Small electronics workshops still fit film capacitors into their circuit boards by hand, then trim and bend the leads.
We want to offer them a computer-controlled component insertion machine on its own stand.

1. Boards are 130 mm long, 80 to 135 mm wide and 1 to 2 mm thick. Two 4 mm tooling holes lie 5 mm in from the right edge, 7 mm from each end. Parts up to 15 mm high may already be fitted.
2. Components are two-lead box capacitors with pitches of 5, 7.5, 10 and 15 mm, bodies 3 to 6 mm thick and 7.5 to 10.5 mm high, and 0.5 mm copper leads.
3. Leads must end up trimmed to 2 mm or less below the board, and bent so that the component stays in.
4. One kit is about 90 components: 70 at 5 mm pitch, the rest spread evenly over the wider pitches. The next kit must be prepared while the machine runs.
5. At least 10 components a minute.
6. Nobody may reach moving parts. Opening any cover that needs no tool stops all motion, and work then resumes without losing position. An emergency stop is required.
7. A technician at the back must be able to read and vent the air pressure without opening a guard.
8. Floor space 1 m by 1 m; height up to 1.7 m with covers open; mass up to 130 kg; it must roll on a workshop floor.
9. Supplies: 230 V, 500 W, and compressed air at 6 bar.
10. The operator types at the machine and may lean on the keyboard with 250 N.
11. We expect to sell 40 machines a year, at a middle price.
12. The maker is a general machine builder with sheet metal, welding, machining, coating and assembly, and has outside suppliers for castings, mouldings, printing, gears, heat treatment and electronics.

**Design reasoning**

**What has to meet at one point**

A lead of 0.5 mm must pass through the board and into a cutter below it. With a 1.6 mm cutter hole, the head and cutter axes may differ by (1.6 − 0.5)/2 = 0.55 mm. I aim for 0.2 mm, and that figure drives the frame. The forces are small: shearing one lead takes about 0.196 mm² × 300 MPa = 59 N. The largest outside load is the operator's 250 N on the keyboard.

**Move the board, not the tools**

A moving head would need a second moving unit below the board, and the two would have to coincide everywhere. That is four long axes instead of two. So the head and clinch unit stay on one vertical line, and an X-Y table carries the board.

The head then moves only up, down and round, so it cannot reach fixed feeders without another long axis. The components therefore ride on the table, in a cassette on the operator's side of the board. The pick row lies 75 mm to one side of the table's centre and the board's far end 75 mm to the other, which sets the travel at 150 mm. A cassette is filled at the bench while another is in use. Its 14 lanes hold 81 components at 5 mm pitch and 25 wider ones.

**A stiff bridge on a plain stand**

The stand is welded from 50 × 50 × 2 mm S235 tube. Welding alone will not hold 0.2 mm, so a frame of machined 6061 aluminium stands on it: base plate, four uprights, rail beams, side plates and a 50 × 35 mm bridge. Dowels, spigots or edge pins locate the joints between head and cutters, and most pairs of dowels fit a hole and a slot. Their tolerances have still to be added up against the 0.2 mm. The bridge's underside is 21 mm above the board's seat, so a 2 mm board with 15 mm parts passes with 4 mm to spare.

**Driving the table**

Both axes use a NEMA 23 closed-loop stepper and a 12 × 5 ball screw. At 0.55 N m and 90% efficiency the thrust is 2π × 0.55 × 0.9/0.005 = 620 N, falling to about 220 N at 250 mm/s. The Y axis moves an estimated 11.5 kg, including 2 kg of board and cassette. Reaching 250 mm/s in 0.1 s takes 11.5 × 2.5 = 29 N plus friction, and spinning up the rotor and screw costs roughly another 150 N. Y runs on two 15 mm profile rails, X on two 12 mm ones.

The Y screw lies low, beside the clinch unit, and a 20 mm thick arm joins its nut to the stage. The arm flexes by an estimated 0.1 mm at 150 N, but the table stands still during insertion.

**Lifting the clinch unit without blocking its centre**

The unit must drop 20 mm so that the table can move. A cylinder directly beneath it does not fit: only 40 mm is free above the base plate, and the barrel alone is 50 mm long. Cables and scrap also need the centre. So the cylinder hangs at the service side and works through a C45 lever with equal arms of 104 mm.

At 0.2 MPa its 32 mm bore gives 804 mm² × 0.2 = 161 N. The unit weighs about 45 N and the two board plungers take up to 24 N, which leaves 92 N. At the ram's 0.5 MPa it would push with 402 N, enough to do harm if a cutter met a board rail.

**Cutting and bending at any angle and pitch**

The cutters stand on a turntable driven through a 20:80 gear pair, rated 1.2 N m. Taking 3 kg at a radius of 60 mm, reaching 360°/s in 0.1 s needs about 0.7 N m. One cutter is fixed and a lead screw moves the other, for pitches from 5 to 22.4 mm. Each outer cutter swings 20° over the lead hole, shearing first and then bending. Its drive gives 1.85 N m at a 9.3 mm radius, or 199 N, against the 59 N needed. The blades are hardened O1 tool steel, ground at the edges.

**Holding a part among its neighbours**

Gripping the ends would need a new setting for each length. Two blades 1 mm thick hold the sides instead, between the first lead and the second, so every pitch is held alike. On the way to the board the leads dip into a funnelled die in the datum rail, which brings them to their grid. The ram's 16 mm cylinder gives 201 mm² × 0.5 MPa = 100 N; the sprung pusher that seats the part needs 28 N at most. The fingers' lips carry that load, so opening them takes about 14 × 0.2 = 3 N a side of the gripper's 11 N. Turning 0.3 kg at a radius of 20 mm as fast as the cutters takes 0.01 N m of the head's 0.15 N m.

**Processes for 40 a year**

No mould or die pays at this number. Most plates are laser-cut or sawn, then drilled or milled; the clinch carriage's bearing seats are bored in one set-up. Hood and table guard are folded steel; side covers, door and panes are routed polycarbonate. The cassette, funnel, spouts and rod sleeve are PA12 printed from powder, since their slots and passages would need costly tools. Each cassette lane is printed to the height of the bodies it carries, with finger notches for thin ones. Rails, screws, bearings, motors, gripper, valves, drives and the computer are bought.

**Stopping without forgetting**

Hood, loading door and stop button act on a two-channel safety relay. It removes the drives' enable and drops two contactors in series and the air dump valve. The drives' logic stays powered and goes on counting, so no axis needs homing after a stop. Clear panes and a floor separate the open service slot from the table. The shut-off valve, gauge, bleed valve and lift cylinder stay in reach there. The cylinder's smooth rod moves 20 mm, so a fixed sleeve hides it from the cylinder down to 1 mm above the floor.

**Cables, air and scrap**

The machine's cables leave the controller through one keyed plug, and most rise through the stand's top. A hanging loop follows the table. Five motor cables and the scrap hose pass through the turntable's 18 mm bore and twist half a turn each way. A slip ring feeds the gripper. Air passes a lockable shut-off valve, a filter-regulator at 0.5 MPa and a second regulator at 0.2 MPa.

**Building and servicing**

The order is stand, base and uprights, Y screw, clinch unit, beams and table, side plates, lift cylinder, bridge with head, hood, table guard, and controller. The clinch unit is built on the bench and lowered over its rods. The inner cutters' screws face outward, so these blades are changed in place.

**Check against the brief**

1. Boards: met for size; the rails take 70 to 150 mm, the clamps 0.8 to 2.4 mm. Sites where the cutters would meet a side rail are refused. A fitted part may stand 15 − 7.5 = 7.5 mm taller than the new one. The pusher's arm therefore runs 8 mm above the new part; at 6 mm it would strike the tallest neighbours.
2. Components: met by head and cutters, for bodies 2.5 to 7.2 mm thick and 6.5 to 12 mm high. Each cassette lane suits one body size, so other bodies need another cassette. The die's 0.65 mm holes exclude the thicker leads of some large capacitors. Each part needs 2 mm free on both sides. The buyer must be asked whether the boards leave that, and keep parts off the refused sites.
3. Leads: to be tested. They are set to 1.5 mm, and below 1.45 mm a lead is cut but not bent. The cutters' height can be set for longer leads if that margin proves too thin: 1.7 mm leaves 0.25 mm below and 0.3 mm above.
4. Kit: met for one or two kinds of part at 5 mm pitch. The cassette holds 9 × 9 = 81 of them for the 70 needed, and 7 + 10 + 8 = 25 wider ones for 20. Two lanes only 7 mm high would leave 63 places, so those two are printed for thin bodies 9 mm high, and the other seven for thick ones of that height. A third kind at 5 mm pitch can need a tenth lane. Each machine is delivered with two cassettes, of which the model shows one, so that the next kit is prepared while the machine runs.
5. Rate: picking 1.7 s, die 0.9 s and insertion 1.75 s make 4.35 s, or 13 a minute; to be tested.
6. Safety: missed in one point. Opening a cover dumps the air, so the lift sinks by up to 20 mm. It needs pilot check valves like the ram's; their place among the tubes in the slot, and their pilot lines, have still to be worked out. Interlocks, fixed guards and stop button are provided; stopping time is to be tested.
7. Air at the back: met for reading. Venting is missed in part. With the bleed valve alone, the workshop's supply would have to be closed first, so a lockable shut-off valve stands ahead of the gauge and vents the machine, back through both regulators. But check valves hold air in the ram. Hand bleeds in the slot must empty the chambers behind all check valves; how their lines run there from the ram under the hood has still to be worked out.
8. Size: met, about 0.87 by 0.86 m, and 1.50 m high with the hood open. Mass: 115 kg is specified, and the parts come to an estimated 114 kg; both are under 130 kg, to be weighed. It stands in four dollies with 26 mm wheels; rolling on a rough floor is to be tested.
9. Supplies: air met, with 0.5 MPa used of 0.6. Power is to be tested, since the two supplies could deliver 48 × 7.3 + 24 × 8.4 = 552 W. The current limits of the motor drives are set, with a power meter at the inlet, so that both supplies, losses included, draw at most 500 W; the table may then accelerate more slowly.
10. Keyboard: 250 N at 145 mm, with the cheeks bearing about 100 mm below the screws, pulls 360 N on four M5 screws, 90 N each where they carry several kN. That is met; the wall's flexing is to be tested. Nor does the machine tip: 250 N × 0.30 m = 75 N m about the front feet needs its 114 kg to lie 67 mm behind them, and the stand's middle lies 215 mm behind.
11. Volume: suits the processes. Price: not costed; quotes for the parts, and the buyer's figure for a middle price, are needed before release.
12. Shop: met; sheet metal, welding and machining are its own, while printing, gears and hardening go to its suppliers.

One more weak spot: a motor stalled at its 1,200 N peak against an end buffer puts up to 7.9 kN on one screw of the narrow floating bearing block. The limit switches trip 2 mm earlier, but from 250 mm/s the table needs 0.25²/(2 × 2.5) = 12.5 mm to stop. So the block must get a longer foot, sized for that impact.

The model that follows has neither this longer foot, nor the lift's check valves asked for under 6, nor the hand bleeds asked for under 7. All three must be added before the machine is released.

design.py (build123d, millimetres) builds the pieces and their assembly, and ends with product, the parts list, where each made piece names the folder of its shop programs. Its other words: bodies: what moves as one, the first standing still; joins: how the copies of a body hold; joints: a tree, each at 0 in the pose drawn; stops: copies that meet at the end of a range; loops: pins that close a linkage; couples: gears, screws, belts and cables; springs: their two ends; cables: drawn only; order: each copy with the way it comes from, and how far; show: about six seconds of the product at work; beside: lies by the product; yearly: how many are made in a year; spec: the ratings, loads, sizes and flows of such a product; drives: what moves each axis; tools: tool points with their payload; unit: two parts of one bought reducer or screw. Part 1 of 7:

FILE: design.py
"""Component insertion machine on its stand.

An X-Y table carries the circuit board and a cassette of parts. A head above takes a part by its sides and sets it into the board, and a clinch unit below
rises, turns to the part's direction, and shears and bends both leads. The service side faces -y; the operator loads through a door on the +y side.
"""

from dataclasses import dataclass
from math import acos, asin, atan2, ceil, cos, degrees, dist, hypot, pi, radians, sin, tan

from build123d import *


UP, DOWN, LEFT, RIGHT, NEAR, FAR = (0, 0, 1), (0, 0, -1), (-1, 0, 0), (1, 0, 0), (0, -1, 0), (0, 1, 0)
HERE, TURNED = Location(), Rot(0, 0, 180)
ON_BASE = (Align.CENTER, Align.CENTER, Align.MIN)
BOTH = (-1, 1)

# Metric screws: pitch, clearance hole, counterbore, cap head, socket
PITCH = {2: 0.4, 2.5: 0.45, 3: 0.5, 4: 0.7, 5: 0.8, 6: 1, 8: 1.25, 12: 1.75}
CLEARANCE = {2: 2.4, 2.5: 2.9, 3: 3.4, 3.5: 4, 4: 4.5, 5: 5.5, 6: 6.6, 8: 9}
COUNTERBORE = {2: 4.3, 2.5: 5.5, 3: 6.5, 4: 8, 5: 9.5, 6: 11}
CAP_HEAD = {2: 3.8, 2.5: 4.5, 3: 5.5, 4: 7, 5: 8.5, 6: 10, 8: 13}
SOCKET = {2: 1.5, 2.5: 2, 3: 2.5, 3.5: 2.5, 4: 3, 5: 4, 6: 5, 8: 6}
CAP, BUTTON, SUNK, TAPPING, THUMB, SHOULDER, SPRUNG, DOWEL = "ISO4762", "ISO7380", "ISO10642", "TAPPING", "DIN 653", "ISO 7379", "DIN 7980", "ISO2338"
SUNK_HEAD = 2.24  # across the countersink of a SUNK screw, in diameters
SPRING_WASHER_T = {3: 1, 4: 1.2}  # captive under the head of a SPRUNG screw, and part of its grip
TAPPING_PILOT, CLINCH_D, STUD_D = 2.8, 4.2, 4  # holes for a 3.5 screw in plastic, an M3 clinch nut or standoff, an M4 clinch stud
G18, G18_PITCH, G18_CORE = 9.728, 0.907, 8.8  # ISO 228 G1/8
LEAD_IN, PLAY = 0.5, 0.04
RIM_BREAK = 0.3  # on the counterbores of the outer plates
BENCH_BREAK = 0.3  # on cut edges that hands meet and no cutter reaches; it is brushed or filed at the bench
PROUD = 0.3  # outer rings stand so far out of their seat, so that the cap clamps them


def spots(way, points):
    """Places on a face whose outward normal is way."""
    return [Plane(origin=point, z_dir=way).location for point in points]


def grid(xs, ys, zs):
    return [(x, y, z) for x in xs for y in ys for z in zs]


def about(middle, half):
    return middle - half, middle + half


def polar(radius, angle):
    return radius * cos(radians(angle)), radius * sin(radians(angle))


def circle_of(radius, angles, z):
    return [(*polar(radius, angle), z) for angle in angles]


def deeper(places, depth):
    return [place * Pos(0, 0, -depth) for place in places]


def within(origin, places):
    """The same places, seen from a piece that stands at origin."""
    return [origin.inverse() * place for place in places]


def point(place, x=0, y=0, z=0):
    return [round(v, 3) for v in (place * Pos(x, y, z)).position]


def way_of(place, way=UP):
    return [round(v, 5) for v in (place * Pos(way)).position - place.position]


def box(xs, ys, zs, mode=Mode.ADD):
    with Locations((xs[0], ys[0], zs[0])):
        Box(xs[1] - xs[0], ys[1] - ys[0], zs[1] - zs[0], align=Align.MIN, mode=mode)


def boss(places, d, height):
    with Locations(*places):
        Cylinder(d / 2, height, align=ON_BASE)


def hexagon(places, flats, height, mode=Mode.ADD):
    extrude([(place * Face(Wire.make_polygon([polar(flats / 3 ** 0.5, 60 * k) for k in range(6)]))) for place in places], height, mode=mode)


def hole(places, d, depth):
    with Locations(*deeper(places, depth)):
        Cylinder(d / 2, depth, align=ON_BASE, mode=Mode.SUBTRACT)


def hole_and_slot(places, d, depth, length=0):
    """Slip fits for pairs of dowels that take any scatter in their distance: a hole for the first, and for the second a slot that points at it."""
    hole(places[::2], d, depth)
    for first, second in zip(places[::2], places[1::2]):
        with BuildSketch(Plane(second.position, first.position - second.position, way_of(second)), mode=Mode.PRIVATE) as slot:
            SlotOverall(length or 1.5 * d, d)
        extrude(slot.sketch, -depth, mode=Mode.SUBTRACT)


def countersink(places, d, depth):
    with Locations(*deeper(places, depth)):
        Cone(d / 2 - depth, d / 2, depth, align=ON_BASE, mode=Mode.SUBTRACT)


def seat(places, d, depth):
    """A bore that takes a bearing, pilot or pin, with its lead-in."""
    hole(places, d, depth)
    countersink(places, d + 2 * LEAD_IN, LEAD_IN)


def tapped(places, size, depth):
    """A blind thread; its core hole goes three pitches further."""
    hole(places, size, depth)
    hole(places, round(size - PITCH[size], 2), depth + 3 * PITCH[size])


def turned(profile, mode=Mode.ADD):
    """Revolves a profile of (diameter, z) about Z."""
    revolve(Face(Wire.make_polygon([(d / 2, 0, z) for d, z in profile])), Axis.Z, mode=mode)


def flange(start, end, height, t, laps=(0, 0)):
    """Folds a flange up, with an inner radius of t, from the edge start-end of a sheet on z = 0 that lies to its left.
    laps lengthen the flat part at either end, to close a corner."""
    along = (Vector(end) - Vector(start)).normalized()
    side = Plane(origin=start, x_dir=along.cross(Vector(UP)), z_dir=-along)
    with BuildSketch(side, mode=Mode.PRIVATE) as bend:
        with Locations((0, 2 * t)):
            Circle(2 * t)
            Circle(t, mode=Mode.SUBTRACT)
        Rectangle(2 * t, 2 * t, align=Align.MIN, mode=Mode.INTERSECT)
    extrude(bend.sketch, dist(start, end), dir=along)
    leg = Face(Wire.make_polygon([(t, 2 * t), (2 * t, 2 * t), (2 * t, height), (t, height)]))
    extrude(side.offset(laps[0]) * leg, dist(start, end) + sum(laps), dir=along)


def break_edges(part, t, shortest=0):
    """Breaks the cut edges of a sheet of thickness t, on both faces. Screw holes are left, and so are the short edges in reliefs and shut corners."""
    cut = part.faces().filter_by(lambda face: 2 * face.area / face.outer_wire().length < t)
    rims = {edge for face in cut for edge in face.edges()}
    outlines = [wire for face in part.faces() if face not in cut for wire in face.wires() if wire.length > 30]
    chamfer([edge for wire in outlines for edge in wire.edges() if edge in rims and edge.length > (shortest or 5 * t)], BENCH_BREAK)


@dataclass
class Screws:
    """A pattern of like screws. Its holes, threads, copies and assembly steps all follow from it."""

    name: str
    kind: str
    size: float
    length: float
    pattern: list  # on the outer face of what they hold
    grip: float  # from that face to the thread
    sunk: float = 0  # depth of the counterbore
    frames: tuple = (HERE,)  # one for each unit that has the pattern
    deep: float = 0  # the thread's depth, where a bought unit has it

    def faces(self, unit=None):
        return [frame * spot for k, frame in enumerate(self.frames) if unit in (None, k) for spot in self.pattern]

    @property
    def places(self):
        return deeper(self.faces(), self.sunk)

    @property
    def depth(self):
        """Full thread: a pitch and a half past the tip."""
        return self.deep or ceil(2 * (self.length + self.sunk - self.grip + 1.5 * PITCH[self.size])) / 2

    def clear(self, origin, rim=0):
        """The holes in a piece that they pass through. rim: the chamfer on a counterbore that hands meet."""
        places = within(origin, self.faces())
        hole(places, CLEARANCE[self.size], self.grip)
        if self.sunk:
            hole(places, COUNTERBORE[self.size], self.sunk)
        if self.sunk and rim:
            countersink(places, COUNTERBORE[self.size] + 2 * rim, rim)
        if self.kind == SUNK:
            countersink(places, SUNK_HEAD * self.size, 0.62 * self.size)

    def tap(self, origin, through=0):
        """The threads in the piece that they go into."""
        places = deeper(within(origin, self.faces()), self.grip)
        if through:
            hole(places, self.size, through)
        else:
            tapped(places, self.size, self.depth)

    def threads(self, origin, first=0, count=None):
        """The same threads, listed for a bought unit."""
        places = deeper(within(origin, self.faces()[first:][:count or len(self.pattern)]), self.grip)
        return [thread(False, self.size, PITCH[self.size], place, self.depth) for place in places]

    def copies(self, unit=None):
        count = len(self.pattern)
        return [f"{self.name}-{k + 1}" for k in range(count * len(self.frames)) if unit in (None, k // count)]

    def steps(self, unit=None):
        ways = {}
        for copy, face in zip(self.copies(unit), self.faces(unit)):
            ways.setdefault(tuple(way_of(face)), []).append(copy)
        return [put(copies, way, self.length + self.sunk + 2) for way, copies in ways.items()]


class Dowels(Screws):
    """A pattern of like pins, each placed by its outer end."""

    def __init__(self, name, size, length, pattern, frames=(HERE,)):
        super().__init__(name, DOWEL, size, length, pattern, 0, 0, frames)

    def ream(self, origin, past=3):
        hole(within(origin, self.faces()), self.size, self.length + past)

    def hole_and_slot(self, origin, past=3):
        hole_and_slot(within(origin, self.faces()), self.size, self.length + past)

    def axes(self, origin):
        """A point on each pin's axis, seen from a piece."""
        return [place.position for place in within(origin, self.faces())]


def thread(male, d, pitch, place, length):
    return {"male": male, "d": d, "pitch": pitch, "from": point(place), "to": point(place, z=-length)}


def put(copies, way=UP, travel=60, path=None):
    return {"put": [copies] if isinstance(copies, str) else list(copies), **({"path": path} if path else {"from": list(way), "travel": travel})}


# ---------------------------------------------------------------- Stand
STAND_W, TOP_Z, SHELF_Z, TUBE = 690, 700, 260, 50
STAND_D, TUBE_WALL, TUBE_R, TOP_T, SHELF_T = 480, 2, 3, 3, 2
LEG_FOOT_Z, FOOT_PLATE_T, VENT_D = 40, 12, 4
LEG_Z = LEG_FOOT_Z + FOOT_PLATE_T
LEG_L = TOP_Z - TOP_T - LEG_Z
LEG_VENTS_Z = (278, 640)
LEG_X, LEG_YS = (STAND_W - TUBE) / 2, (TUBE / 2, STAND_D - TUBE / 2)
LEG_PLACES = [Pos(side * LEG_X, y, 0) for y in LEG_YS for side in BOTH]
CROSS_RAIL_L, SIDE_RAIL_L = STAND_W - 2 * TUBE, STAND_D - 2 * TUBE
RAIL_ZS = (TOP_Z - TOP_T - TUBE / 2, SHELF_Z - SHELF_T - TUBE / 2)
AT_APRON, AT_TOP = Pos(0, LEG_YS[0], RAIL_ZS[0]), Pos(0, 0, TOP_Z - TOP_T)
DOLLY_H, DOLLY_FLOOR, DOLLY_CORNER, DOLLY_R, DOLLY_TURNS = 45, 14, 88, 28, (32, 87, 90, 90)
FOOT_PAD_H, FOOT_L = 10, 60
RIVET_NUT_D, RIVET_NUT_L, RIVET_NUT_RIM = 7, 9, 1
# Two studs take a wrist strap and a mat. The third, behind the apron, earths the stand
AT_RIVET_NUTS = spots(NEAR, grid((-268, -217), [0], [RAIL_ZS[0]])) + spots(FAR, [(-170, TUBE, RAIL_ZS[0])])
EARTH_STUDS = Screws("Earth stud", CAP, 5, 16, deeper(AT_RIVET_NUTS, -RIVET_NUT_RIM - 4.7), 4.7)

# ---------------------------------------------------------------- Frame
FACE_Y, PANEL_T, PANEL_W, PANEL_H, PANEL_CORNER = 8, 12, 500, 102, (28, 20)
WORK_X, WORK_Y = 60, 305  # where head and clinch unit meet
BASE_W, BASE_L, BASE_T = 454, 415, 12
BASE_Y, BASE_Z = FACE_Y + PANEL_T, TOP_Z + BASE_T
END_Y = BASE_Y + BASE_L
LOOM_HOLE, LOOM_D, TOOL_HOLE_D, RISER_X, RISER_D, MOTOR_WAY, MOTOR_WAY_D = (-150, 335), 44, 30, -165, 28, (-14, 716), 7  # cable ways
AT_BASE, AT_PANEL = Pos(0, BASE_Y, TOP_Z), Pos(0, FACE_Y, TOP_Z)
AT_END_PANEL = Pos(0, END_Y + PANEL_T, TOP_Z) * TURNED
UPRIGHT_X, UPRIGHT_W, UPRIGHT_D, UPRIGHT_H = 212, 30, 60, 170
UPRIGHT_YS = (BASE_Y + UPRIGHT_D / 2, END_Y - UPRIGHT_D / 2)
AT_UPRIGHTS = [Pos(side * UPRIGHT_X, y, BASE_Z) * turn for y, turn in zip(UPRIGHT_YS, (HERE, TURNED)) for side in BOTH]
INSIDE_X, SIDE_T, SIDE_L, SIDE_Z, BAND_Z, DECK_Z = 230, 24, 342, 891, 964, 1041
CAP_W, CAP_T, BEAM_W, BEAM_H, BEAM_Y, BEAM_L = 42, 20, 28, 20, 35, 470
CAP_Z = BASE_Z + UPRIGHT_H
BEAM_Z = CAP_Z + CAP_T
Y_RAIL_Z = BEAM_Z + BEAM_H
AT_CAPS = [Pos(side * UPRIGHT_X, y, CAP_Z) * turn for y in UPRIGHT_YS for side, turn in zip(BOTH, (HERE, TURNED))]
GREASE_SPOT = Pos(18, -15, CAP_T)
AT_BEAMS = {side: Pos(side * (INSIDE_X - BEAM_W / 2), BEAM_Y, BEAM_Z) for side in BOTH}
AT_SIDES = {side: Pos(side * (INSIDE_X + SIDE_T / 2), FACE_Y, SIDE_Z) for side in BOTH}
OUTSIDE_X, BACK_Y = INSIDE_X + SIDE_T, FACE_Y + SIDE_L
AT_BAND = Pos(0, FACE_Y, BAND_Z)
COVER_T, COVER_Z, COVER_H = 4, 772, 133
COVER_STEP, COVER_DROP = 60, COVER_Z - TOP_Z - 1  # further back the covers reach down to the stand
AT_SIDE_COVERS = [Plane((x, FACE_Y, COVER_Z), FAR, RIGHT).location for x in (-OUTSIDE_X - COVER_T, OUTSIDE_X)]
COVER_RAIL, COVER_RAIL_Y, COVER_PITCH = (12, 258, 20), 217, 112  # a bar on the stand holds each cover's lower edge
AT_COVER_RAILS = [Pos(side * (OUTSIDE_X - COVER_RAIL[0] / 2), COVER_RAIL_Y, TOP_Z) for side in BOTH]
END_WINDOW, END_WINDOW_X = (160, 60, 10), 100  # for reaching the cables from the operator's side
ACTUATOR_Y = 57
CROSS_BEAM_W, CROSS_BEAM_T, CROSS_BEAM_Y, CROSS_BEAM_Z = 50, 20, 48, 966  # it leaves 3 to the band, and so roofs the service slot
BRIDGE_W, BRIDGE_H, BRIDGE_Y = 50, 35, 220  # fitted parts up to 18 high pass under it
AT_CROSS_BEAM, AT_BRIDGE = Pos(0, CROSS_BEAM_Y, CROSS_BEAM_Z), Pos(0, BRIDGE_Y, DECK_Z - BRIDGE_H)


def from_both_sides(x, ys, zs):
    return spots(LEFT, grid([-x], ys, zs)) + spots(RIGHT, grid([x], ys, zs))


BASE_BOLTS = Screws("Base bolt", CAP, 8, 25, spots(UP, grid(about(0, 172), (150, 405), [BASE_Z])), BASE_T + TOP_T)
UPRIGHT_SCREWS = Screws("Upright screw", CAP, 6, 20, spots(DOWN, grid([0], about(0, 18), [-BASE_T])), BASE_T, 6.5, AT_UPRIGHTS)
PANEL_SCREWS = Screws("Panel screw", CAP, 5, 16, spots(NEAR, grid([0], [-UPRIGHT_D / 2 - PANEL_T], (29, 53, 77))), PANEL_T, 5.5, AT_UPRIGHTS)
BEAM_SCREWS = Screws("Beam screw", CAP, 5, 45, spots(UP, grid([0], about(0, 8), [Y_RAIL_Z - BASE_Z])), BEAM_H + CAP_T, 5.5, AT_UPRIGHTS)
SIDE_SCREWS = Screws("Side screw", CAP, 6, 30, from_both_sides(OUTSIDE_X, (105, 225, 335), [BEAM_Z + BEAM_H / 2]), SIDE_T, 6.5)
BAND_SCREWS = Screws("Band screw", CAP, 4, 30, from_both_sides(OUTSIDE_X, [FACE_Y + PANEL_T / 2], (BAND_Z + 14, DECK_Z - 14)), SIDE_T, 4.5)
CROSS_BEAM_SCREWS = Screws("Cross beam screw", CAP, 6, 30, from_both_sides(OUTSIDE_X, about(CROSS_BEAM_Y, 15), [CROSS_BEAM_Z + CROSS_BEAM_T / 2]), SIDE_T, 6.5)
BRIDGE_SCREWS = Screws("Bridge screw", CAP, 6, 30, from_both_sides(OUTSIDE_X, about(BRIDGE_Y, 15), [DECK_Z - BRIDGE_H / 2]), SIDE_T, 6.5)
SIDE_COVER_SCREWS = Screws("Side cover screw", BUTTON, 4, 12, from_both_sides(OUTSIDE_X + COVER_T, (40, 180, 315), [SIDE_Z + 7])
                           + from_both_sides(OUTSIDE_X + COVER_T, (COVER_RAIL_Y, *about(COVER_RAIL_Y, COVER_PITCH)), [TOP_Z + 12]), COVER_T)
COVER_RAIL_SCREWS = Screws("Cover rail screw", CAP, 5, 12, spots(DOWN, grid([0], about(0, COVER_PITCH / 2), [-TOP_T])), TOP_T, 0, AT_COVER_RAILS)
# Every joint between the fingers and the cutters is dowelled, spigoted or pushed against two pins, so that their axes agree within 0.2
UPRIGHT_DOWELS = Dowels("Upright dowel", 6, 24, spots(DOWN, [(0, 0, -BASE_T)]), AT_UPRIGHTS)
BEAM_DOWELS = Dowels("Beam dowel", 4, 50, [Pos(0, 0, Y_RAIL_Z - BASE_Z)], AT_UPRIGHTS)
SIDE_DOWELS = Dowels("Side dowel", 6, 32, from_both_sides(OUTSIDE_X, (165, 280), [BEAM_Z + BEAM_H / 2]))
BRIDGE_DOWELS = Dowels("Bridge dowel", 6, 32, from_both_sides(OUTSIDE_X, [BRIDGE_Y], about(DECK_Z - BRIDGE_H / 2, 9)))

# ---------------------------------------------------------------- Hood, operator panel and monitor
HOOD_W, HOOD_Z, SKIRT_H, HINGE_Y, HINGE_X, HINGE_L = 504, 1176, 134, 325, 208, 60
SHEET_T, SEAM, CORNER_GAP = 1.5, 1, 0.5
HOOD_D = HINGE_Y - SEAM - FACE_Y
HINGE_LEAF_T, HINGE_LEAF_W, HINGE_RISE, KNUCKLE_D, HOOD_OPENS = 6, 24, 8, 15, 90
AT_HOOD = Plane((0, FACE_Y, HOOD_Z), LEFT, DOWN).location
AT_OPERATOR_PANEL = Plane((0, BACK_Y + SHEET_T, DECK_Z), RIGHT, NEAR).location
RETURN_H = 12  # the folds that stiffen the hood's far edge and the panel's lower one
GUSSET_T, GUSSET_L, GUSSET_DROP, GUSSET_NECK = 12, 90, 40, 24
GUSSET_X, GUSSET_H = INSIDE_X - GUSSET_T / 2, HOOD_Z - SHEET_T - DECK_Z
AT_GUSSETS = [Pos(side * GUSSET_X, BACK_Y, DECK_Z) for side in BOTH]
AT_HINGES = [Pos(side * HINGE_X, HINGE_Y, HOOD_Z + HINGE_RISE) for side in BOTH]
HOOD_POST_D, BUMPER_H = 16, 3
HOOD_POST_L = HOOD_Z - SHEET_T - DECK_Z - BUMPER_H
SKIRT_X = HOOD_W / 2 - SHEET_T
AT_HOOD_POSTS = [Pos(side * (SKIRT_X - HOOD_POST_D / 2), 32, DECK_Z + BUMPER_H) for side in BOTH]
STAY_X, STAY_EYE_W, STAY_FOOT, STAY_HEAD = -222, 16, (70, 1025), (235, 1150)
SKIRT_BLOCK_T, STAY_BLOCK, SWITCH_SIZE, SWITCH_GAP = SKIRT_X - INSIDE_X, (60, 40), (36, 26, 13), 3
STAY_SHUT = dist(STAY_FOOT, STAY_HEAD)
STAY_OPEN = dist(STAY_FOOT, (HINGE_Y + STAY_HEAD[1] - HOOD_Z - HINGE_RISE, HOOD_Z + HINGE_RISE + HINGE_Y - STAY_HEAD[0]))
AT_STAY = Plane((STAY_X, *STAY_FOOT), RIGHT, (0, STAY_HEAD[0] - STAY_FOOT[0], STAY_HEAD[1] - STAY_FOOT[1])).location
AT_STAY_BLOCK = Plane((-SKIRT_X, *STAY_HEAD), FAR, RIGHT).location
AT_HOOD_SWITCH = Plane((INSIDE_X, 68, DECK_Z - 14), NEAR, LEFT).location  # on at 5, off at 15: the hood is then 15 open at its edge
AT_HOOD_MAGNET = AT_HOOD_SWITCH * Pos(0, SWITCH_SIZE[1] + SWITCH_GAP, 0)
AT_MAGNET_BLOCK = AT_HOOD_MAGNET * Pos(0, 0, -SKIRT_BLOCK_T)
AT_WORK_LIGHT = Pos(0, 293, HOOD_Z - SHEET_T)
AT_PANEL_WAY = spots(FAR, [(-166, BACK_Y + SHEET_T, DECK_Z + 13)])[0]  # for the door switch's lead
TIE_MOUNT, AT_TIE_MOUNTS = (16, 12, 8), [Pos(x, 340, HOOD_Z - SHEET_T) for x in about(0, 125)]
ARM_T, ARM_Z, ARM_XS, ARM_NECK_X, ARM_YS, ARM_DROP = 4, 1145, (-355, -165), -235, (395, 452), 70
AT_MONITOR_ARM = Plane((0, BACK_Y + SHEET_T, ARM_Z), LEFT, DOWN).location
MONITOR_YAW, MONITOR_TILT = -50, 16
AT_MONITOR = Pos(-319, 424, ARM_Z) * Rot(0, 0, MONITOR_YAW)
MONITOR_CASE = Pos(0, -93.5, 15) * Rot(MONITOR_TILT, 0, 0)
AT_LEAD_PLUGS = [Pos(-412, 380, 838), Pos(-377, 380, 803) * Rot(0, -30, 0)]
SPARE_PLUG, AT_SPARE_PLUGS = (24, 36, 14), [Pos(-270, 26, SHELF_Z) * Rot(0, 0, -55), Pos(-189, 30, SHELF_Z)]

HINGE_HOLES, SWITCH_HOLES = (GUSSET_X - HINGE_X, 14), 11


def hinge_holes(side):
    return spots(UP, grid(about(0, HINGE_HOLES[0]), [side * HINGE_HOLES[1]], [HINGE_LEAF_T - HINGE_RISE]))


HOOD_HINGE_SCREWS = Screws("Hood hinge screw", BUTTON, 4, 12, hinge_holes(-1), HINGE_LEAF_T + SHEET_T, 0, AT_HINGES)
PANEL_HINGE_SCREWS = Screws("Panel hinge screw", BUTTON, 4, 14, hinge_holes(1), HINGE_LEAF_T + SHEET_T, 0, AT_HINGES)
HOOD_POST_SCREWS = Screws("Hood post screw", BUTTON, 6, 12, [Pos(0, 0, HOOD_POST_L + SHEET_T)], SHEET_T, 0, AT_HOOD_POSTS)
SKIRT_SCREWS = Screws("Skirt screw", BUTTON, 4, 12, from_both_sides(HOOD_W / 2, [AT_HOOD_POSTS[0].position.Y], [DECK_Z + 18]), SHEET_T)
STAY_BLOCK_SCREWS = Screws("Stay block screw", BUTTON, 4, 10, spots(DOWN, grid(about(0, 22), about(0, 12), [-SHEET_T])), SHEET_T, 0, [AT_STAY_BLOCK])
STAY_SCREWS = Screws("Stay screw", SHOULDER, 5, 25.5, spots(RIGHT, [(STAY_X + STAY_EYE_W / 2, *at) for at in (STAY_FOOT, STAY_HEAD)]), STAY_EYE_W)
MAGNET_BLOCK_SCREWS = Screws("Magnet block screw", BUTTON, 4, 10, spots(DOWN, grid(about(0, SWITCH_HOLES), [0], [-SHEET_T])), SHEET_T, 0, [AT_MAGNET_BLOCK])
SWITCH_SCREWS = Screws("Hood switch screw", CAP, 4, 16, spots(UP, grid(about(0, SWITCH_HOLES), [0], [SWITCH_SIZE[2]])), SWITCH_SIZE[2], 4.5, [AT_HOOD_SWITCH, AT_HOOD_MAGNET])
LIGHT_SCREWS = Screws("Light screw", BUTTON, 3, 8, spots(UP, grid(about(0, 20), about(0, 19), [SHEET_T])), SHEET_T, 0, [AT_WORK_LIGHT])
GUSSET_SCREWS = Screws("Gusset screw", CAP, 6, 30, from_both_sides(OUTSIDE_X, about(BACK_Y - GUSSET_L / 2, 30), [DECK_Z - GUSSET_DROP / 2]), SIDE_T, 6)
OPERATOR_SCREWS = Screws("Operator panel screw", BUTTON, 5, 12, spots(FAR, grid(about(0, GUSSET_X), [BACK_Y + SHEET_T], (DECK_Z + 18, DECK_Z + 114))), SHEET_T)
ARM_SCREWS = Screws("Arm screw", BUTTON, 5, 12, spots(FAR, grid((-208, -178), [BACK_Y + SHEET_T + ARM_T], (ARM_Z - 28, ARM_Z - 58))), ARM_T + SHEET_T)
MONITOR_SCREWS = Screws("Monitor screw", BUTTON, 4, 10, spots(DOWN, grid(about(0, 18), [0], [-ARM_T])), ARM_T, 0, [AT_MONITOR])
TIE_MOUNT_SCREWS = Screws("Tie mount screw", BUTTON, 4, 6, [Pos(0, 0, SHEET_T)], SHEET_T, 0, AT_TIE_MOUNTS)

# ---------------------------------------------------------------- Table guard
# It closes the operator's side from the stand up to the panel, over the table's whole travel. Its door is interlocked like the hood.
FRONT_Y, FRONT_H, FRONT_FLOOR, FRONT_ROOF, FRONT_TAB = 612, DECK_Z - TOP_Z, 160, 260, 40
WINDOW_XS, WINDOW_Y, DOOR_LAP, DOOR_T, DOOR_OPENS = (-144, 219), 545, 6, 5, 90
DOOR_XS, DOOR_YS = (WINDOW_XS[0] - DOOR_LAP, WINDOW_XS[1] + DOOR_LAP - SEAM), (BACK_Y + 3, WINDOW_Y + DOOR_LAP)
AT_TABLE_GUARD = Plane((0, FRONT_Y, TOP_Z), RIGHT, NEAR).location
AT_GUARD_SIDES = [Plane((x, BACK_Y, TOP_Z), FAR, RIGHT).location for x in (-OUTSIDE_X - SHEET_T, OUTSIDE_X)]
AT_DOOR, ALONG_DOOR = Pos(0, 0, DECK_Z), Rot(0, 0, -90)
AT_DOOR_HINGES = [Pos(DOOR_XS[1] + SEAM, y, DECK_Z + DOOR_T + HINGE_RISE) * ALONG_DOOR for y in about(sum(DOOR_YS) / 2, 58)]
AT_DOOR_MAGNET = Pos(DOOR_XS[0] + SWITCH_SIZE[1] / 2, 500, DECK_Z + DOOR_T) * ALONG_DOOR
AT_DOOR_SWITCH = AT_DOOR_MAGNET * Pos(0, -SWITCH_SIZE[1] - SWITCH_GAP, 0)
AT_DOOR_PADS = [*(at * Pos(0, HINGE_HOLES[1], -HINGE_RISE - DOOR_T) for at in AT_DOOR_HINGES), AT_DOOR_SWITCH * Pos(0, 0, -DOOR_T)]
AT_KNOB = Pos(DOOR_XS[0] + 25, 440, DECK_Z + DOOR_T)
BUTTON_HOLE_D = 22.5  # IEC 60947-5-1 pilot devices
AT_CONTROLS = spots(FAR, grid((212, 90, 125, 160, -170, -205), [FRONT_Y], [895]))
AT_STOP_BUTTON, AT_PUSH_BUTTONS, AT_DATA_SOCKETS = AT_CONTROLS[0], AT_CONTROLS[1:4], AT_CONTROLS[4:]
# The keyboard shelf is a tray turned over. Its cheeks bear on the wall beside the floor's fold, and an angle behind the wall takes the pull of its screws: 360 N under a lean of 250.
DESK_X, DESK_Z, DESK_W, DESK_D, DESK_T, DESK_DROP, DESK_CHEEK, KEYBOARD = -50, 830, 330, 150, 2, 28, 124, (290, 115, 18)
STIFFENER_W, STIFFENER_Z = 30, DESK_Z - 15
AT_STIFFENER = Plane((0, FRONT_Y - SHEET_T, STIFFENER_Z), RIGHT, NEAR).location
AT_DESK = Plane((DESK_X, FRONT_Y, DESK_Z), LEFT, DOWN).location
AT_KEYBOARD = Pos(DESK_X, FRONT_Y + 85, DESK_Z)

TABLE_GUARD_SCREWS = Screws("Table guard screw", BUTTON, 5, 12, from_both_sides(OUTSIDE_X + SHEET_T, [BACK_Y - FRONT_TAB / 2], (945, 995)), SHEET_T)
DOOR_HINGE_SCREWS = Screws("Door hinge screw", BUTTON, 4, 16, hinge_holes(-1), HINGE_LEAF_T + DOOR_T, 0, AT_DOOR_HINGES)
GUARD_HINGE_SCREWS = Screws("Guard hinge screw", BUTTON, 4, 20, hinge_holes(1), HINGE_LEAF_T + DOOR_T + SHEET_T, 0, AT_DOOR_HINGES)
DOOR_MAGNET_SCREWS = Screws("Door magnet screw", CAP, 4, 20, SWITCH_SCREWS.pattern, SWITCH_SIZE[2] + DOOR_T, SWITCH_SCREWS.sunk, [AT_DOOR_MAGNET])
DOOR_SWITCH_SCREWS = Screws("Door switch screw", CAP, 4, 20, SWITCH_SCREWS.pattern, SWITCH_SIZE[2] + DOOR_T + SHEET_T, SWITCH_SCREWS.sunk, [AT_DOOR_SWITCH])
KNOB_SCREW = Screws("Knob screw", BUTTON, 4, 12, spots(DOWN, [(0, 0, -DOOR_T)]), DOOR_T, 0, [AT_KNOB])
DESK_SCREWS = Screws("Keyboard shelf screw", BUTTON, 5, 12, spots(NEAR, grid((*about(DESK_X, 145), *about(DESK_X, 50)), [FRONT_Y - 2 * SHEET_T], [STIFFENER_Z])), DESK_T + 2 * SHEET_T)
KEYBOARD_SCREWS = Screws("Keyboard screw", BUTTON, 4, 8, spots(DOWN, grid(about(0, 100), [0], [-DESK_T])), DESK_T, 0, [AT_KEYBOARD])


# ---------------------------------------------------------------- Profile rails
@dataclass
class Guide:
    """Catalogue sizes of a profile rail and its block."""

    rail_w: float
    rail_h: float
    block_w: float
    block_l: float
    height: float
    gap: float  # under the block
    holes: tuple  # along and across the block
    deep: float  # the block's threads
    pitch: float  # of the rail's holes


HG15 = Guide(15, 15, 34, 61.4, 28, 4.3, (26, 26), 5, 60)
MGN12 = Guide(12, 8, 27, 45.4, 13, 3, (20, 20), 3.5, 25)
MGN9 = Guide(9, 6.5, 20, 39.9, 10, 2, (16, 15), 3, 20)


def block_holes(guide, grip):
    return spots(UP, grid(about(0, guide.holes[0] / 2), about(0, guide.holes[1] / 2), [guide.height + grip]))


def rail_holes(guide, xs):
    return spots(UP, grid(xs, [0], [guide.rail_h]))


EDGE_PIN, EDGE_PIN_PROUD = (3, 8), 2.5  # two of them make the reference edge that a rail or block is pushed against


def beside_rail(guide, xs, side=1):
    return spots(UP, grid(xs, [side * (guide.rail_w + EDGE_PIN[0]) / 2], [guide.gap - 0.5]))


def beside_block(guide, half, way=DOWN, z=-EDGE_PIN_PROUD):
    return spots(way, grid(about(0, half), [(guide.block_w + EDGE_PIN[0]) / 2], [guide.height + z]))


# ---------------------------------------------------------------- X-Y table
TRAVEL, OVERRUN, Y_RAIL_X = 150, 3, 210  # a limit switch trips 1 past the travel, a buffer meets 2 further on
AT_Y_RAILS = [Pos(side * Y_RAIL_X, BEAM_Y, Y_RAIL_Z) * Rot(0, 0, 90) for side in BOTH]
AT_Y_BLOCKS = [rail * Pos(y - BEAM_Y, 0, 0) for rail in AT_Y_RAILS for y in about(WORK_Y, 80)]
STAGE_Z, STAGE_T, STAGE_W, STAGE_YS = Y_RAIL_Z + HG15.height, 10, 458, (-143, 218)
STAGE_WINDOWS = [((WORK_X, 0), 96, 242, 20), ((RISER_X, 80), 40, 24, 8)]  # for the cutters and for cables: middle, width, length, corner
AT_STAGE = Pos(0, WORK_Y, STAGE_Z)
X_RAIL_Z, X_RAIL_X, X_RAIL_L, X_RAIL_OFFSET = STAGE_Z + STAGE_T, -132, 348, 130
AT_X_RAILS = [Pos(X_RAIL_X, y, X_RAIL_Z) for y in about(WORK_Y, X_RAIL_OFFSET)]
AT_X_BLOCKS = [rail * Pos(WORK_X + x - X_RAIL_X, 0, 0) for rail in AT_X_RAILS for x in (-90, 55)]
FRAME_Z, FRAME_T, FRAME_XS, FRAME_HALF, FRAME_BAR = X_RAIL_Z + MGN12.height, 8, (-135, 88), 146, 34
AT_FRAME = Pos(WORK_X, WORK_Y, FRAME_Z)
BOARD_RAIL_W, BOARD_RAIL_T, BOARD_RAIL_L, BOARD_RAIL_X, BOARD_RAIL_STEP = 24, 4, 276, 76, 10
BOARD_RAIL_XS = [(k + 0.5) * BOARD_RAIL_STEP - BOARD_RAIL_X for k in range(8)]  # threads for the left rail; its slots span a step, so it takes any board from 70 to 150 wide
AT_BOARD_RAIL, AT_DATUM_RAIL = (Pos(WORK_X + side * BOARD_RAIL_X, WORK_Y, FRAME_Z + FRAME_T) for side in BOTH)
BOARD_Z, BOARD_W, BOARD_YS, BOARD_T = FRAME_Z + FRAME_T + BOARD_RAIL_T, 150, (-75, 55), 1.6
AT_BOARD = Pos(WORK_X, WORK_Y, BOARD_Z)
DATUM_D, DATUM_SHANK_D, DATUM_PROUD, PRESS = 4, 3, 3.5, 0.02  # PRESS: what a pressed pin is larger than its reamed hole
DATUM_SPOTS = spots(UP, grid([70], (-68, 48), [0]))  # a round pin and a diamond pin, both in the fixed rail
SWING_XY, SWING_POST_D, SWING_REACH, SWING_ARM_T, SWING_STUD_L = (81, (-25, 30)), 6, 9, 3, 4
AT_SWING_CLAMPS = [AT_BOARD * Pos(side * SWING_XY[0], y, 0) * turn for side, turn in zip(BOTH, (HERE, TURNED)) for y in SWING_XY[1]]
LEAD_PITCH, LEAD_HOLE, LEAD_D, LEAD_L = 5, 1, 0.5, 7


@dataclass
class Capacitor:
    """Catalogue sizes of a box film capacitor; its length lies along the line of its leads."""

    pitch: float
    length: float
    width: float
    height: float


PART, THIN_PART, NARROW_PART = Capacitor(5, 7.2, 7.2, 9), Capacitor(5, 7.2, 2.5, 6.5), Capacitor(7.5, 10, 4, 9)
SLIM_PART, MEDIUM_PART, LONG_PART = Capacitor(5, 7.2, 3, 9), Capacitor(10, 13, 6, 12), Capacitor(15, 18, 6, 12)  # THIN_PART is the smallest that the head takes, and is drawn in its fingers
BOARD_SITES, CROSS_SITE = [(x, y) for y in (-40, 0, 30) for x in (-40, 0, 40)], (15, -20)

# On its way to the board a part is dipped into the lead die, two rows of funnelled holes in the datum rail: it brings both leads to their places from 0.8 aside.
LEAD_DIE_ROWS, LEAD_DIE_Y, LEAD_DIE_STEPS, LEAD_DIE_D, LEAD_DIE_MOUTH = ((70.5, 2.5), (74, 2.54)), 60, (0, *range(2, 10)), 0.65, 2.2  # x and grid of each row
LEAD_DIE_SPOTS = [Pos(x, LEAD_DIE_Y + k * step, 0) for x, step in LEAD_DIE_ROWS for k in LEAD_DIE_STEPS]

# The cassette holds the kit for a board, 106 parts, and is changed with it for one that was loaded meanwhile: a tube of parts is slid into each lane from the rear,
# and a sprung follower feeds the row to a stop. The parts stand on a ridge with their leads in its slot; a notch lets the fingers close on a thin one.
# It lies on a steel bed, which the pusher's 28 N bend by less than 0.2.
LANES = [(SLIM_PART, 9)] * 2 + [(PART, 9)] * 7 + [(NARROW_PART, 7)] + [(MEDIUM_PART, 5)] * 2 + [(LONG_PART, 4)] * 2  # with their counts
LANE_PITCH, LANE_W, LANE_WALL, LANE_FLOOR, LANE_ROOF, LIP_GAP = 10, 7.8, 1.5, 1.2, 20.5, 4.4
LANE_XS = [k * LANE_PITCH - 72 for k in range(len(LANES))]
RIDGE_W, RIDGE_H, LEAD_SLOT, SLOT_FLOOR, NOTCH_PLAY, STOP_L, STOP_H = 3.2, 8, 1, 0.8, 0.35, 3, 3
PICK_Y, CASSETTE_YS, STRIP_YS, EAR_XS, EAR_T, EAR_YS = 75, (56, 158), (79, 84), (-113, BOARD_RAIL_X), 4, (93, 106)
BED_T, BED_YS, BED_NOTCH = 2, (CASSETTE_YS[0], 124), (68, 88)  # the notch leaves the lead die free
AT_CASSETTE, AT_BED_REST = AT_BOARD * Pos(0, 0, BED_T), AT_BOARD * Pos(EAR_XS[0], sum(BED_YS) / 2, -BOARD_RAIL_T)
FOLLOWER_W, FOLLOWER_L, FOLLOWER_H, NOSE_L, TAB_W, COIL_D, COIL_W = 7.2, 11, 12, 8, 3.8, 7.5, 3
LANE_END = CASSETTE_YS[1] - LANE_WALL  # a follower that is drawn back to here lifts out
ROW_ENDS = [PICK_Y - (part.pitch + part.length) / 2 + count * part.length for part, count in LANES]
AT_ROWS = [AT_CASSETTE * Pos(x, PICK_Y, RIDGE_H) * Rot(0, 0, -90) for x in LANE_XS]
AT_FOLLOWERS = [AT_CASSETTE * Pos(x, y, RIDGE_H) for x, y in zip(LANE_XS, ROW_ENDS)]
FOLLOWER_RUNS = [round(LANE_END - y - NOSE_L - FOLLOWER_L, 2) for y in ROW_ENDS]
COIL_SPOT = Pos(0, NOSE_L + LANE_WALL + COIL_D / 2, FOLLOWER_H + 0.6 - COIL_D / 2)

# One screw drive serves both axes: x runs along the screw from the motor's face
SCREW_H, SCREW_D, SCREW_LEAD, JOURNAL_D, SHAFT_D = 36, 12, 5, 8, 6.35
X_DRIVE_OFFSET = 182
Y_DRIVE = Pos(0, FACE_Y, BASE_Z + SCREW_H) * Rot(0, 0, 90)
X_DRIVE = Pos(-130, WORK_Y + X_DRIVE_OFFSET, X_RAIL_Z + SCREW_H)
DRIVES = [Y_DRIVE, X_DRIVE]
ALONG = Plane.YZ.location  # turns a piece's z along the screw
MOTOR_SQUARE, MOTOR_L, MOTOR_BOLTS, MOTOR_PILOT, MOTOR_FLANGE = 56.4, 60, 47.14, 38.1, 5  # NEMA 23
BLOCK_W, BLOCK_TOP, BLOCK_FOOT_W, BLOCK_FOOT_H = 36, 30, 68, 16
BEARING_D, BEARING_W, BEARING_LIP_D = 22, 7, 17
THRUST_X, THRUST_L, THRUST_CAP_T, THRUST_CAP_W, FLOAT_L = 50, 19, 4, 34, 12
BUFFER_L, BUFFER_SPOT, SENSOR_SPOT, SENSOR_AHEAD, SENSOR_L = 15, (-10, 22), (10, 22), 11, 32
HOUSING_L, HOUSING_W, HOUSING_ZS, NUT_D, NUT_FLANGE_T, ARM_OFFSET = 30, 44, (-15, 28), 22, 8, 48
NUT_FLOAT = 0.4  # each way: the nut finds the screw's line, and is tightened where it stands beside the thrust block
HOUSING_X = THRUST_X + THRUST_L + BUFFER_L + OVERRUN + TRAVEL / 2
FLOAT_X = HOUSING_X + HOUSING_L + TRAVEL / 2 + OVERRUN + BUFFER_L
AT_THRUST, AT_FLOAT, AT_HOUSING = Pos(THRUST_X, 0, 0), Pos(FLOAT_X, 0, 0), Pos(HOUSING_X, 0, 0)
BEARING_X = THRUST_X - PROUD
AT_THRUST_CAP = Pos(BEARING_X - THRUST_CAP_T, 0, 0) * ALONG
STOP_FACES = [(RIGHT, THRUST_X + THRUST_L), (LEFT, FLOAT_X)]
BUFFER_SPOTS = [spots(way, [(x, *BUFFER_SPOT)])[0] for way, x in STOP_FACES]
SENSOR_SPOTS = [spots(way, [(x, *SENSOR_SPOT)])[0] for way, x in STOP_FACES]
Y_ARM_T, Y_ARM_TOP, Y_RIB_L, Y_RIB_HS = 20, 105, 255, (50, 20)  # the rib spreads the arm's moment over the stage: 150 N give about 0.1
AT_Y_ARM = Y_DRIVE * Pos(HOUSING_X, ARM_OFFSET, 0)
GUARD_DROP, CLAMP_T, CLAMP_REACH, RISER_Z = 50, 8, 30, DECK_Z + 22
AT_STAGE_CLAMP, AT_RISER_CLAMP = Plane((RISER_X, 385, STAGE_Z), LEFT, DOWN).location, Plane((RISER_X, BRIDGE_Y - BRIDGE_W / 2, RISER_Z), LEFT, NEAR).location
AT_GUARD = X_DRIVE * Plane((0, 0, BLOCK_TOP + SHEET_T), RIGHT, DOWN).location

Y_RAIL_SCREWS = Screws("Y rail screw", CAP, 4, 20, rail_holes(HG15, range(40, BEAM_L, 60)), HG15.rail_h, 5.3, AT_Y_RAILS)
Y_BLOCK_SCREWS = Screws("Y block screw", CAP, 4, 14, block_holes(HG15, STAGE_T), STAGE_T, 0, AT_Y_BLOCKS, HG15.deep)
X_RAIL_SCREWS = Screws("X rail screw", CAP, 3, 10, rail_holes(MGN12, range(24, X_RAIL_L, 50)), MGN12.rail_h, 4.5, AT_X_RAILS)
X_BLOCK_SCREWS = Screws("X block screw", CAP, 3, 8, block_holes(MGN12, FRAME_T), FRAME_T, 3, AT_X_BLOCKS, MGN12.deep)
MOTOR_SCREWS = Screws("Table motor screw", CAP, 4, 14, spots(LEFT, grid([-MOTOR_FLANGE], *[about(0, MOTOR_BOLTS / 2)] * 2)), MOTOR_FLANGE, 0, DRIVES)
BLOCK_SCREWS = Screws("Bearing block screw", CAP, 5, 25, spots(UP, grid((THRUST_X + THRUST_L / 2, FLOAT_X + FLOAT_L / 2), about(0, 28), [BLOCK_FOOT_H - SCREW_H])), BLOCK_FOOT_H, 0, DRIVES)
THRUST_CAP_SCREWS = Screws("Thrust cap screw", CAP, 3, 10, spots(LEFT, grid([BEARING_X - THRUST_CAP_T], *[about(0, 12)] * 2)), THRUST_CAP_T + PROUD, 0, DRIVES)
NUT_SCREWS = Screws("Ball nut screw", CAP, 4, 16, spots(RIGHT, [(HOUSING_X + HOUSING_L + NUT_FLANGE_T, *polar(16, a)) for a in (30, 150, 210, 330)]), NUT_FLANGE_T, 0, DRIVES)
X_HOUSING_SCREWS = Screws("X housing screw", CAP, 5, 16, spots(DOWN, grid([HOUSING_X + 8], about(0, 16), [HOUSING_ZS[0] - FRAME_T])), FRAME_T, 0, [X_DRIVE])
X_MOUNT_SCREWS = Screws("X mount screw", CAP, 5, 20, spots(DOWN, grid([PANEL_T / 2], about(0, 14), [-SCREW_H - STAGE_T])), STAGE_T, 0, [X_DRIVE])
Y_HOUSING_SCREWS = Screws("Y housing screw", CAP, 5, 30, spots(FAR, grid((7, HOUSING_L - 7), [Y_ARM_T], (-7, 20))), Y_ARM_T, 0, [AT_Y_ARM])
Y_ARM_SCREWS = Screws("Y arm screw", CAP, 5, 20, spots(UP, grid(range(28, Y_RIB_L, 53), [Y_ARM_T / 2], [X_RAIL_Z - BASE_Z - SCREW_H])), STAGE_T, 0, [AT_Y_ARM])
GUARD_SCREWS = Screws("Guard screw", BUTTON, 3, 6, spots(UP, grid((THRUST_X + THRUST_L / 2, FLOAT_X + FLOAT_L / 2), [0], [BLOCK_TOP + SHEET_T])), SHEET_T, 0, [X_DRIVE])
BOARD_RAIL_SCREWS = Screws("Board rail screw", SUNK, 4, 10, spots(UP, grid((BOARD_RAIL_XS[0], BOARD_RAIL_X), about(0, X_RAIL_OFFSET), [0])), BOARD_RAIL_T, 0, [AT_BOARD])
CLAMP_SCREWS = Screws("Cable clamp screw", CAP, 4, 16, [Pos(0, CLAMP_REACH, CLAMP_T)], CLAMP_T, 0, [AT_STAGE_CLAMP, AT_RISER_CLAMP])
BED_REST_SCREWS = Screws("Bed rest screw", SUNK, 4, 10, spots(UP, grid([0], about(0, 26), [BOARD_RAIL_T])), BOARD_RAIL_T, 0, [AT_BED_REST])
CASSETTE_SCREWS = Screws("Cassette screw", THUMB, 4, 10, [Pos(x, EAR_YS[1], EAR_T) for x in EAR_XS], EAR_T + BED_T, 0, [AT_CASSETTE])
CASSETTE_PINS = Dowels("Cassette pin", 4, 10, [Pos(x, EAR_YS[0], EAR_T) for x in EAR_XS], [AT_CASSETTE])
DATUM_RAIL_DOWELS = Dowels("Datum rail dowel", 4, 12, spots(UP, grid([BOARD_RAIL_X], about(0, 119), [0])), [AT_BOARD])
Y_RAIL_PINS = Dowels("Y rail pin", *EDGE_PIN, beside_rail(HG15, (55, 415)), AT_Y_RAILS[:1])
X_RAIL_PINS = Dowels("X rail pin", *EDGE_PIN, beside_rail(MGN12, (24, 324)), AT_X_RAILS[1:])

# ---------------------------------------------------------------- Lift cylinder
PLATE_D, PLATE_T, HEAD_T, ROD_D, BARREL_D, POST_D, POST_CIRCLE = 70, 11, 26, 12, 38, 9, 28
TIE_POST_L, SHORT_POST_L, END_CAP_Z = 42, 14, 840
BORE_D, LIFT, SPARE_STROKE, SPIGOT_H, BARREL_SUNK, CUSHION_T, NECK_D, PILOT_D, PILOT_H = 32, 20, 2, 6, 8, 2, 40, 16, 4

BUSH_D, BUSH_L, ROD_THREAD_L, PORT_R, GROOVE_W = 16, 8, 10, 11, 2.7
BARREL_L = TIE_POST_L + BARREL_SUNK
PISTON_L = BARREL_L - SPIGOT_H - LIFT - SPARE_STROKE - CUSHION_T
AT_END_CAP = Pos(WORK_X, ACTUATOR_Y, END_CAP_Z)
AT_BARREL = AT_END_CAP * Pos(0, 0, PLATE_T)
AT_CYLINDER_HEAD = AT_BARREL * Pos(0, 0, TIE_POST_L)
AT_HANGER = AT_CYLINDER_HEAD * Pos(0, 0, HEAD_T + SHORT_POST_L)
AT_PISTON = AT_BARREL * Pos(0, 0, BARREL_L - CUSHION_T - PISTON_L)
HANGER_H = CROSS_BEAM_Z - AT_HANGER.position.Z
HEAD_PORT = Pos(*polar(PORT_R + 1, 135), HEAD_T) * TURNED
CAP_PORT = spots(RIGHT, [(PLATE_D / 2 - 1, 0, PLATE_T / 2)])[0]
TIE_SCREWS = Screws("Tie screw", CAP, 5, 60, spots(DOWN, circle_of(POST_CIRCLE, range(45, 360, 90), 0)), PLATE_T + TIE_POST_L, 5.5, [AT_END_CAP])
POST_SCREWS = Screws("Post screw", CAP, 5, 30, spots(UP, circle_of(POST_CIRCLE, range(0, 360, 90), PLATE_T)), PLATE_T + SHORT_POST_L, 5.5, [AT_HANGER])
HANGER_SCREWS = Screws("Hanger screw", CAP, 5, 30, spots(UP, circle_of(14, range(45, 360, 90), HANGER_H + CROSS_BEAM_T)), CROSS_BEAM_T, 0, [AT_HANGER])
GUIDE_W, GUIDE_Z, GUIDE_H, GUIDE_ARM = 50, 756, 40, (18, 30)
AT_GUIDE = Pos(WORK_X, BASE_Y, GUIDE_Z)
GUIDE_SCREWS = Screws("Rod guide screw", CAP, 3, 16, spots(NEAR, grid(about(0, 17.5), [-PANEL_T], about(GUIDE_H / 2, 12))), PANEL_T, 3.3, [AT_GUIDE])

# ---------------------------------------------------------------- Lever and carriage
LEVER_Z, LEVER_T, LEVER_W, LEVER_END_W, LEVER_PIVOT_D, LEVER_BUSH_D, LEVER_BUSH_L, LEVER_SHOULDER_L, LEVER_SLOT = 738, 6, 30, 13, 10, 14, 10, 12, 3
CLEVIS_W, CLEVIS_REACH, CLEVIS_TIP, CLEVIS_PIN_D, CLEVIS_OFFSET = 12, 24, 7, 6, 40  # DIN 71752 G6x12
LEVER_ARM = (WORK_Y - CLEVIS_OFFSET - ACTUATOR_Y) / 2
LEVER_TILT = degrees(atan2(LIFT / 2, LEVER_ARM))
AT_PIVOT = Pos(WORK_X, ACTUATOR_Y + LEVER_ARM, LEVER_Z)
AT_LEVER = AT_PIVOT * Rot(-LEVER_TILT, 0, 0) * ALONG
AT_CLEVISES = [AT_PIVOT * Pos(0, side * LEVER_ARM, -side * LIFT / 2) for side in BOTH]
ROD_L = AT_PISTON.position.Z - AT_CLEVISES[0].position.Z - CLEVIS_REACH
STOP_HEAD_H = 4
AT_LIFT_STOP = AT_CLEVISES[0] * Pos(0, 0, -LIFT - CLEVIS_TIP - STOP_HEAD_H)  # its thread sets the cutters' height under the board
LEVER_POST = (20, 60, 40)
AT_LEVER_POST = Pos(WORK_X + LEVER_SHOULDER_L / 2, ACTUATOR_Y + LEVER_ARM, BASE_Z)
CARRIAGE_Z, CARRIAGE_H, CARRIAGE_XS, CARRIAGE_HALF, WING_T = AT_CLEVISES[1].position.Z + CLEVIS_REACH, 54, (-26, 65), 52, 7
AT_CARRIAGE = Pos(WORK_X, WORK_Y, CARRIAGE_Z)
LIFT_RODS, LIFT_ROD_D, LIFT_ROD_L, BUSHING_D, BUSHING_L = [(45, -32), (45, 32)], 16, 113, 28, 70  # LMK16LUU
BUSHING_FLANGE_W, BUSHING_FLANGE_T, BUSHING_CIRCLE = 37, 6, 19
STEP_X, STEP_H = 26, 10  # the bushings sit on a step, so that the rods still stand 3 out of them when the carriage is up
ROD_FOOT = (34, 124, 18)
ROD_SETS = spots(RIGHT, [(ROD_FOOT[0] / 2, y, ROD_FOOT[2] / 2) for _, y in LIFT_RODS])
AT_ROD_FOOT = Pos(WORK_X + LIFT_RODS[0][0], WORK_Y, BASE_Z)
SPINDLE_D, SPINDLE_BORE, SPINDLE_SHOULDER_D, SPINDLE_BEARING_D, SPINDLE_BEARING_W, CARRIAGE_FLOOR = 25, 18, 28.5, 37, 7, 6  # 6805
SPINDLE_CAP_T, SPINDLE_CAP_W, SPINDLE_LIP_D, SPINDLE_NECK_H, SPINDLE_FLANGE_D, SPINDLE_FLANGE_T, SPINDLE_NUT_H = 3, 50, 34, 6, 54, 7, 7
MODULE, WHEEL_TEETH, PINION_TEETH, GEAR_W, PINION_W, BACKLASH, PINION_HUB = 1, 80, 20, 8, 6, 0.05, (16, 9)
GEAR_DISTANCE = MODULE * (WHEEL_TEETH + PINION_TEETH) / 2
AT_SPINDLE = AT_CARRIAGE * Pos(0, 0, CARRIAGE_H)
AT_WHEEL = AT_SPINDLE * Pos(0, 0, SPINDLE_NECK_H + SPINDLE_FLANGE_T)
AT_TURNTABLE = AT_WHEEL * Pos(0, 0, GEAR_W)
AT_TURN_MOTOR = AT_SPINDLE * Pos(0, GEAR_DISTANCE, -WING_T)
PINION_PHASE = Rot(0, 0, 180 / PINION_TEETH)
AT_PINION = AT_WHEEL * Pos(0, GEAR_DISTANCE, -1) * PINION_PHASE
TURNTABLE_T, SMALL_PILOT_D, SMALL_SHAFT_D, SHAFT_FLAT = 8, 22, 5, 0.5  # NEMA 11 and 17
HOME_AT, HOME_GAP, HOME_L, INDEX_D = polar(33, 248), 0.6, 25, 6  # the home switch checks the absolute encoder against a hole in the wheel
HOME_SPOT, HOME_AHEAD = Pos(*HOME_AT, CARRIAGE_H), SPINDLE_NECK_H + SPINDLE_FLANGE_T - HOME_GAP
AT_SPINDLE_CAP = AT_SPINDLE * Pos(0, 0, PROUD)
AT_BUSHINGS = [AT_SPINDLE * Pos(*at, -STEP_H) for at in LIFT_RODS]
PINION_GUARD_R, PINION_GUARD_T, PINION_GUARD_H, PINION_GUARD_ROOF = 12.5, 2, 20, 1.5
AT_PINION_GUARD = AT_SPINDLE * Pos(0, GEAR_DISTANCE, 0)

LEVER_POST_SCREWS = Screws("Lever post screw", CAP, 6, 30, spots(UP, grid([LEVER_POST[0] / 2], about(0, 21), [LEVER_POST[2]])), LEVER_POST[2], 20, [AT_LEVER_POST])
LEVER_PIVOT = Screws("Lever pivot", SHOULDER, 8, 25, spots(LEFT, [(-LEVER_SHOULDER_L / 2, 0, 0)]), LEVER_SHOULDER_L, 0, [AT_PIVOT])
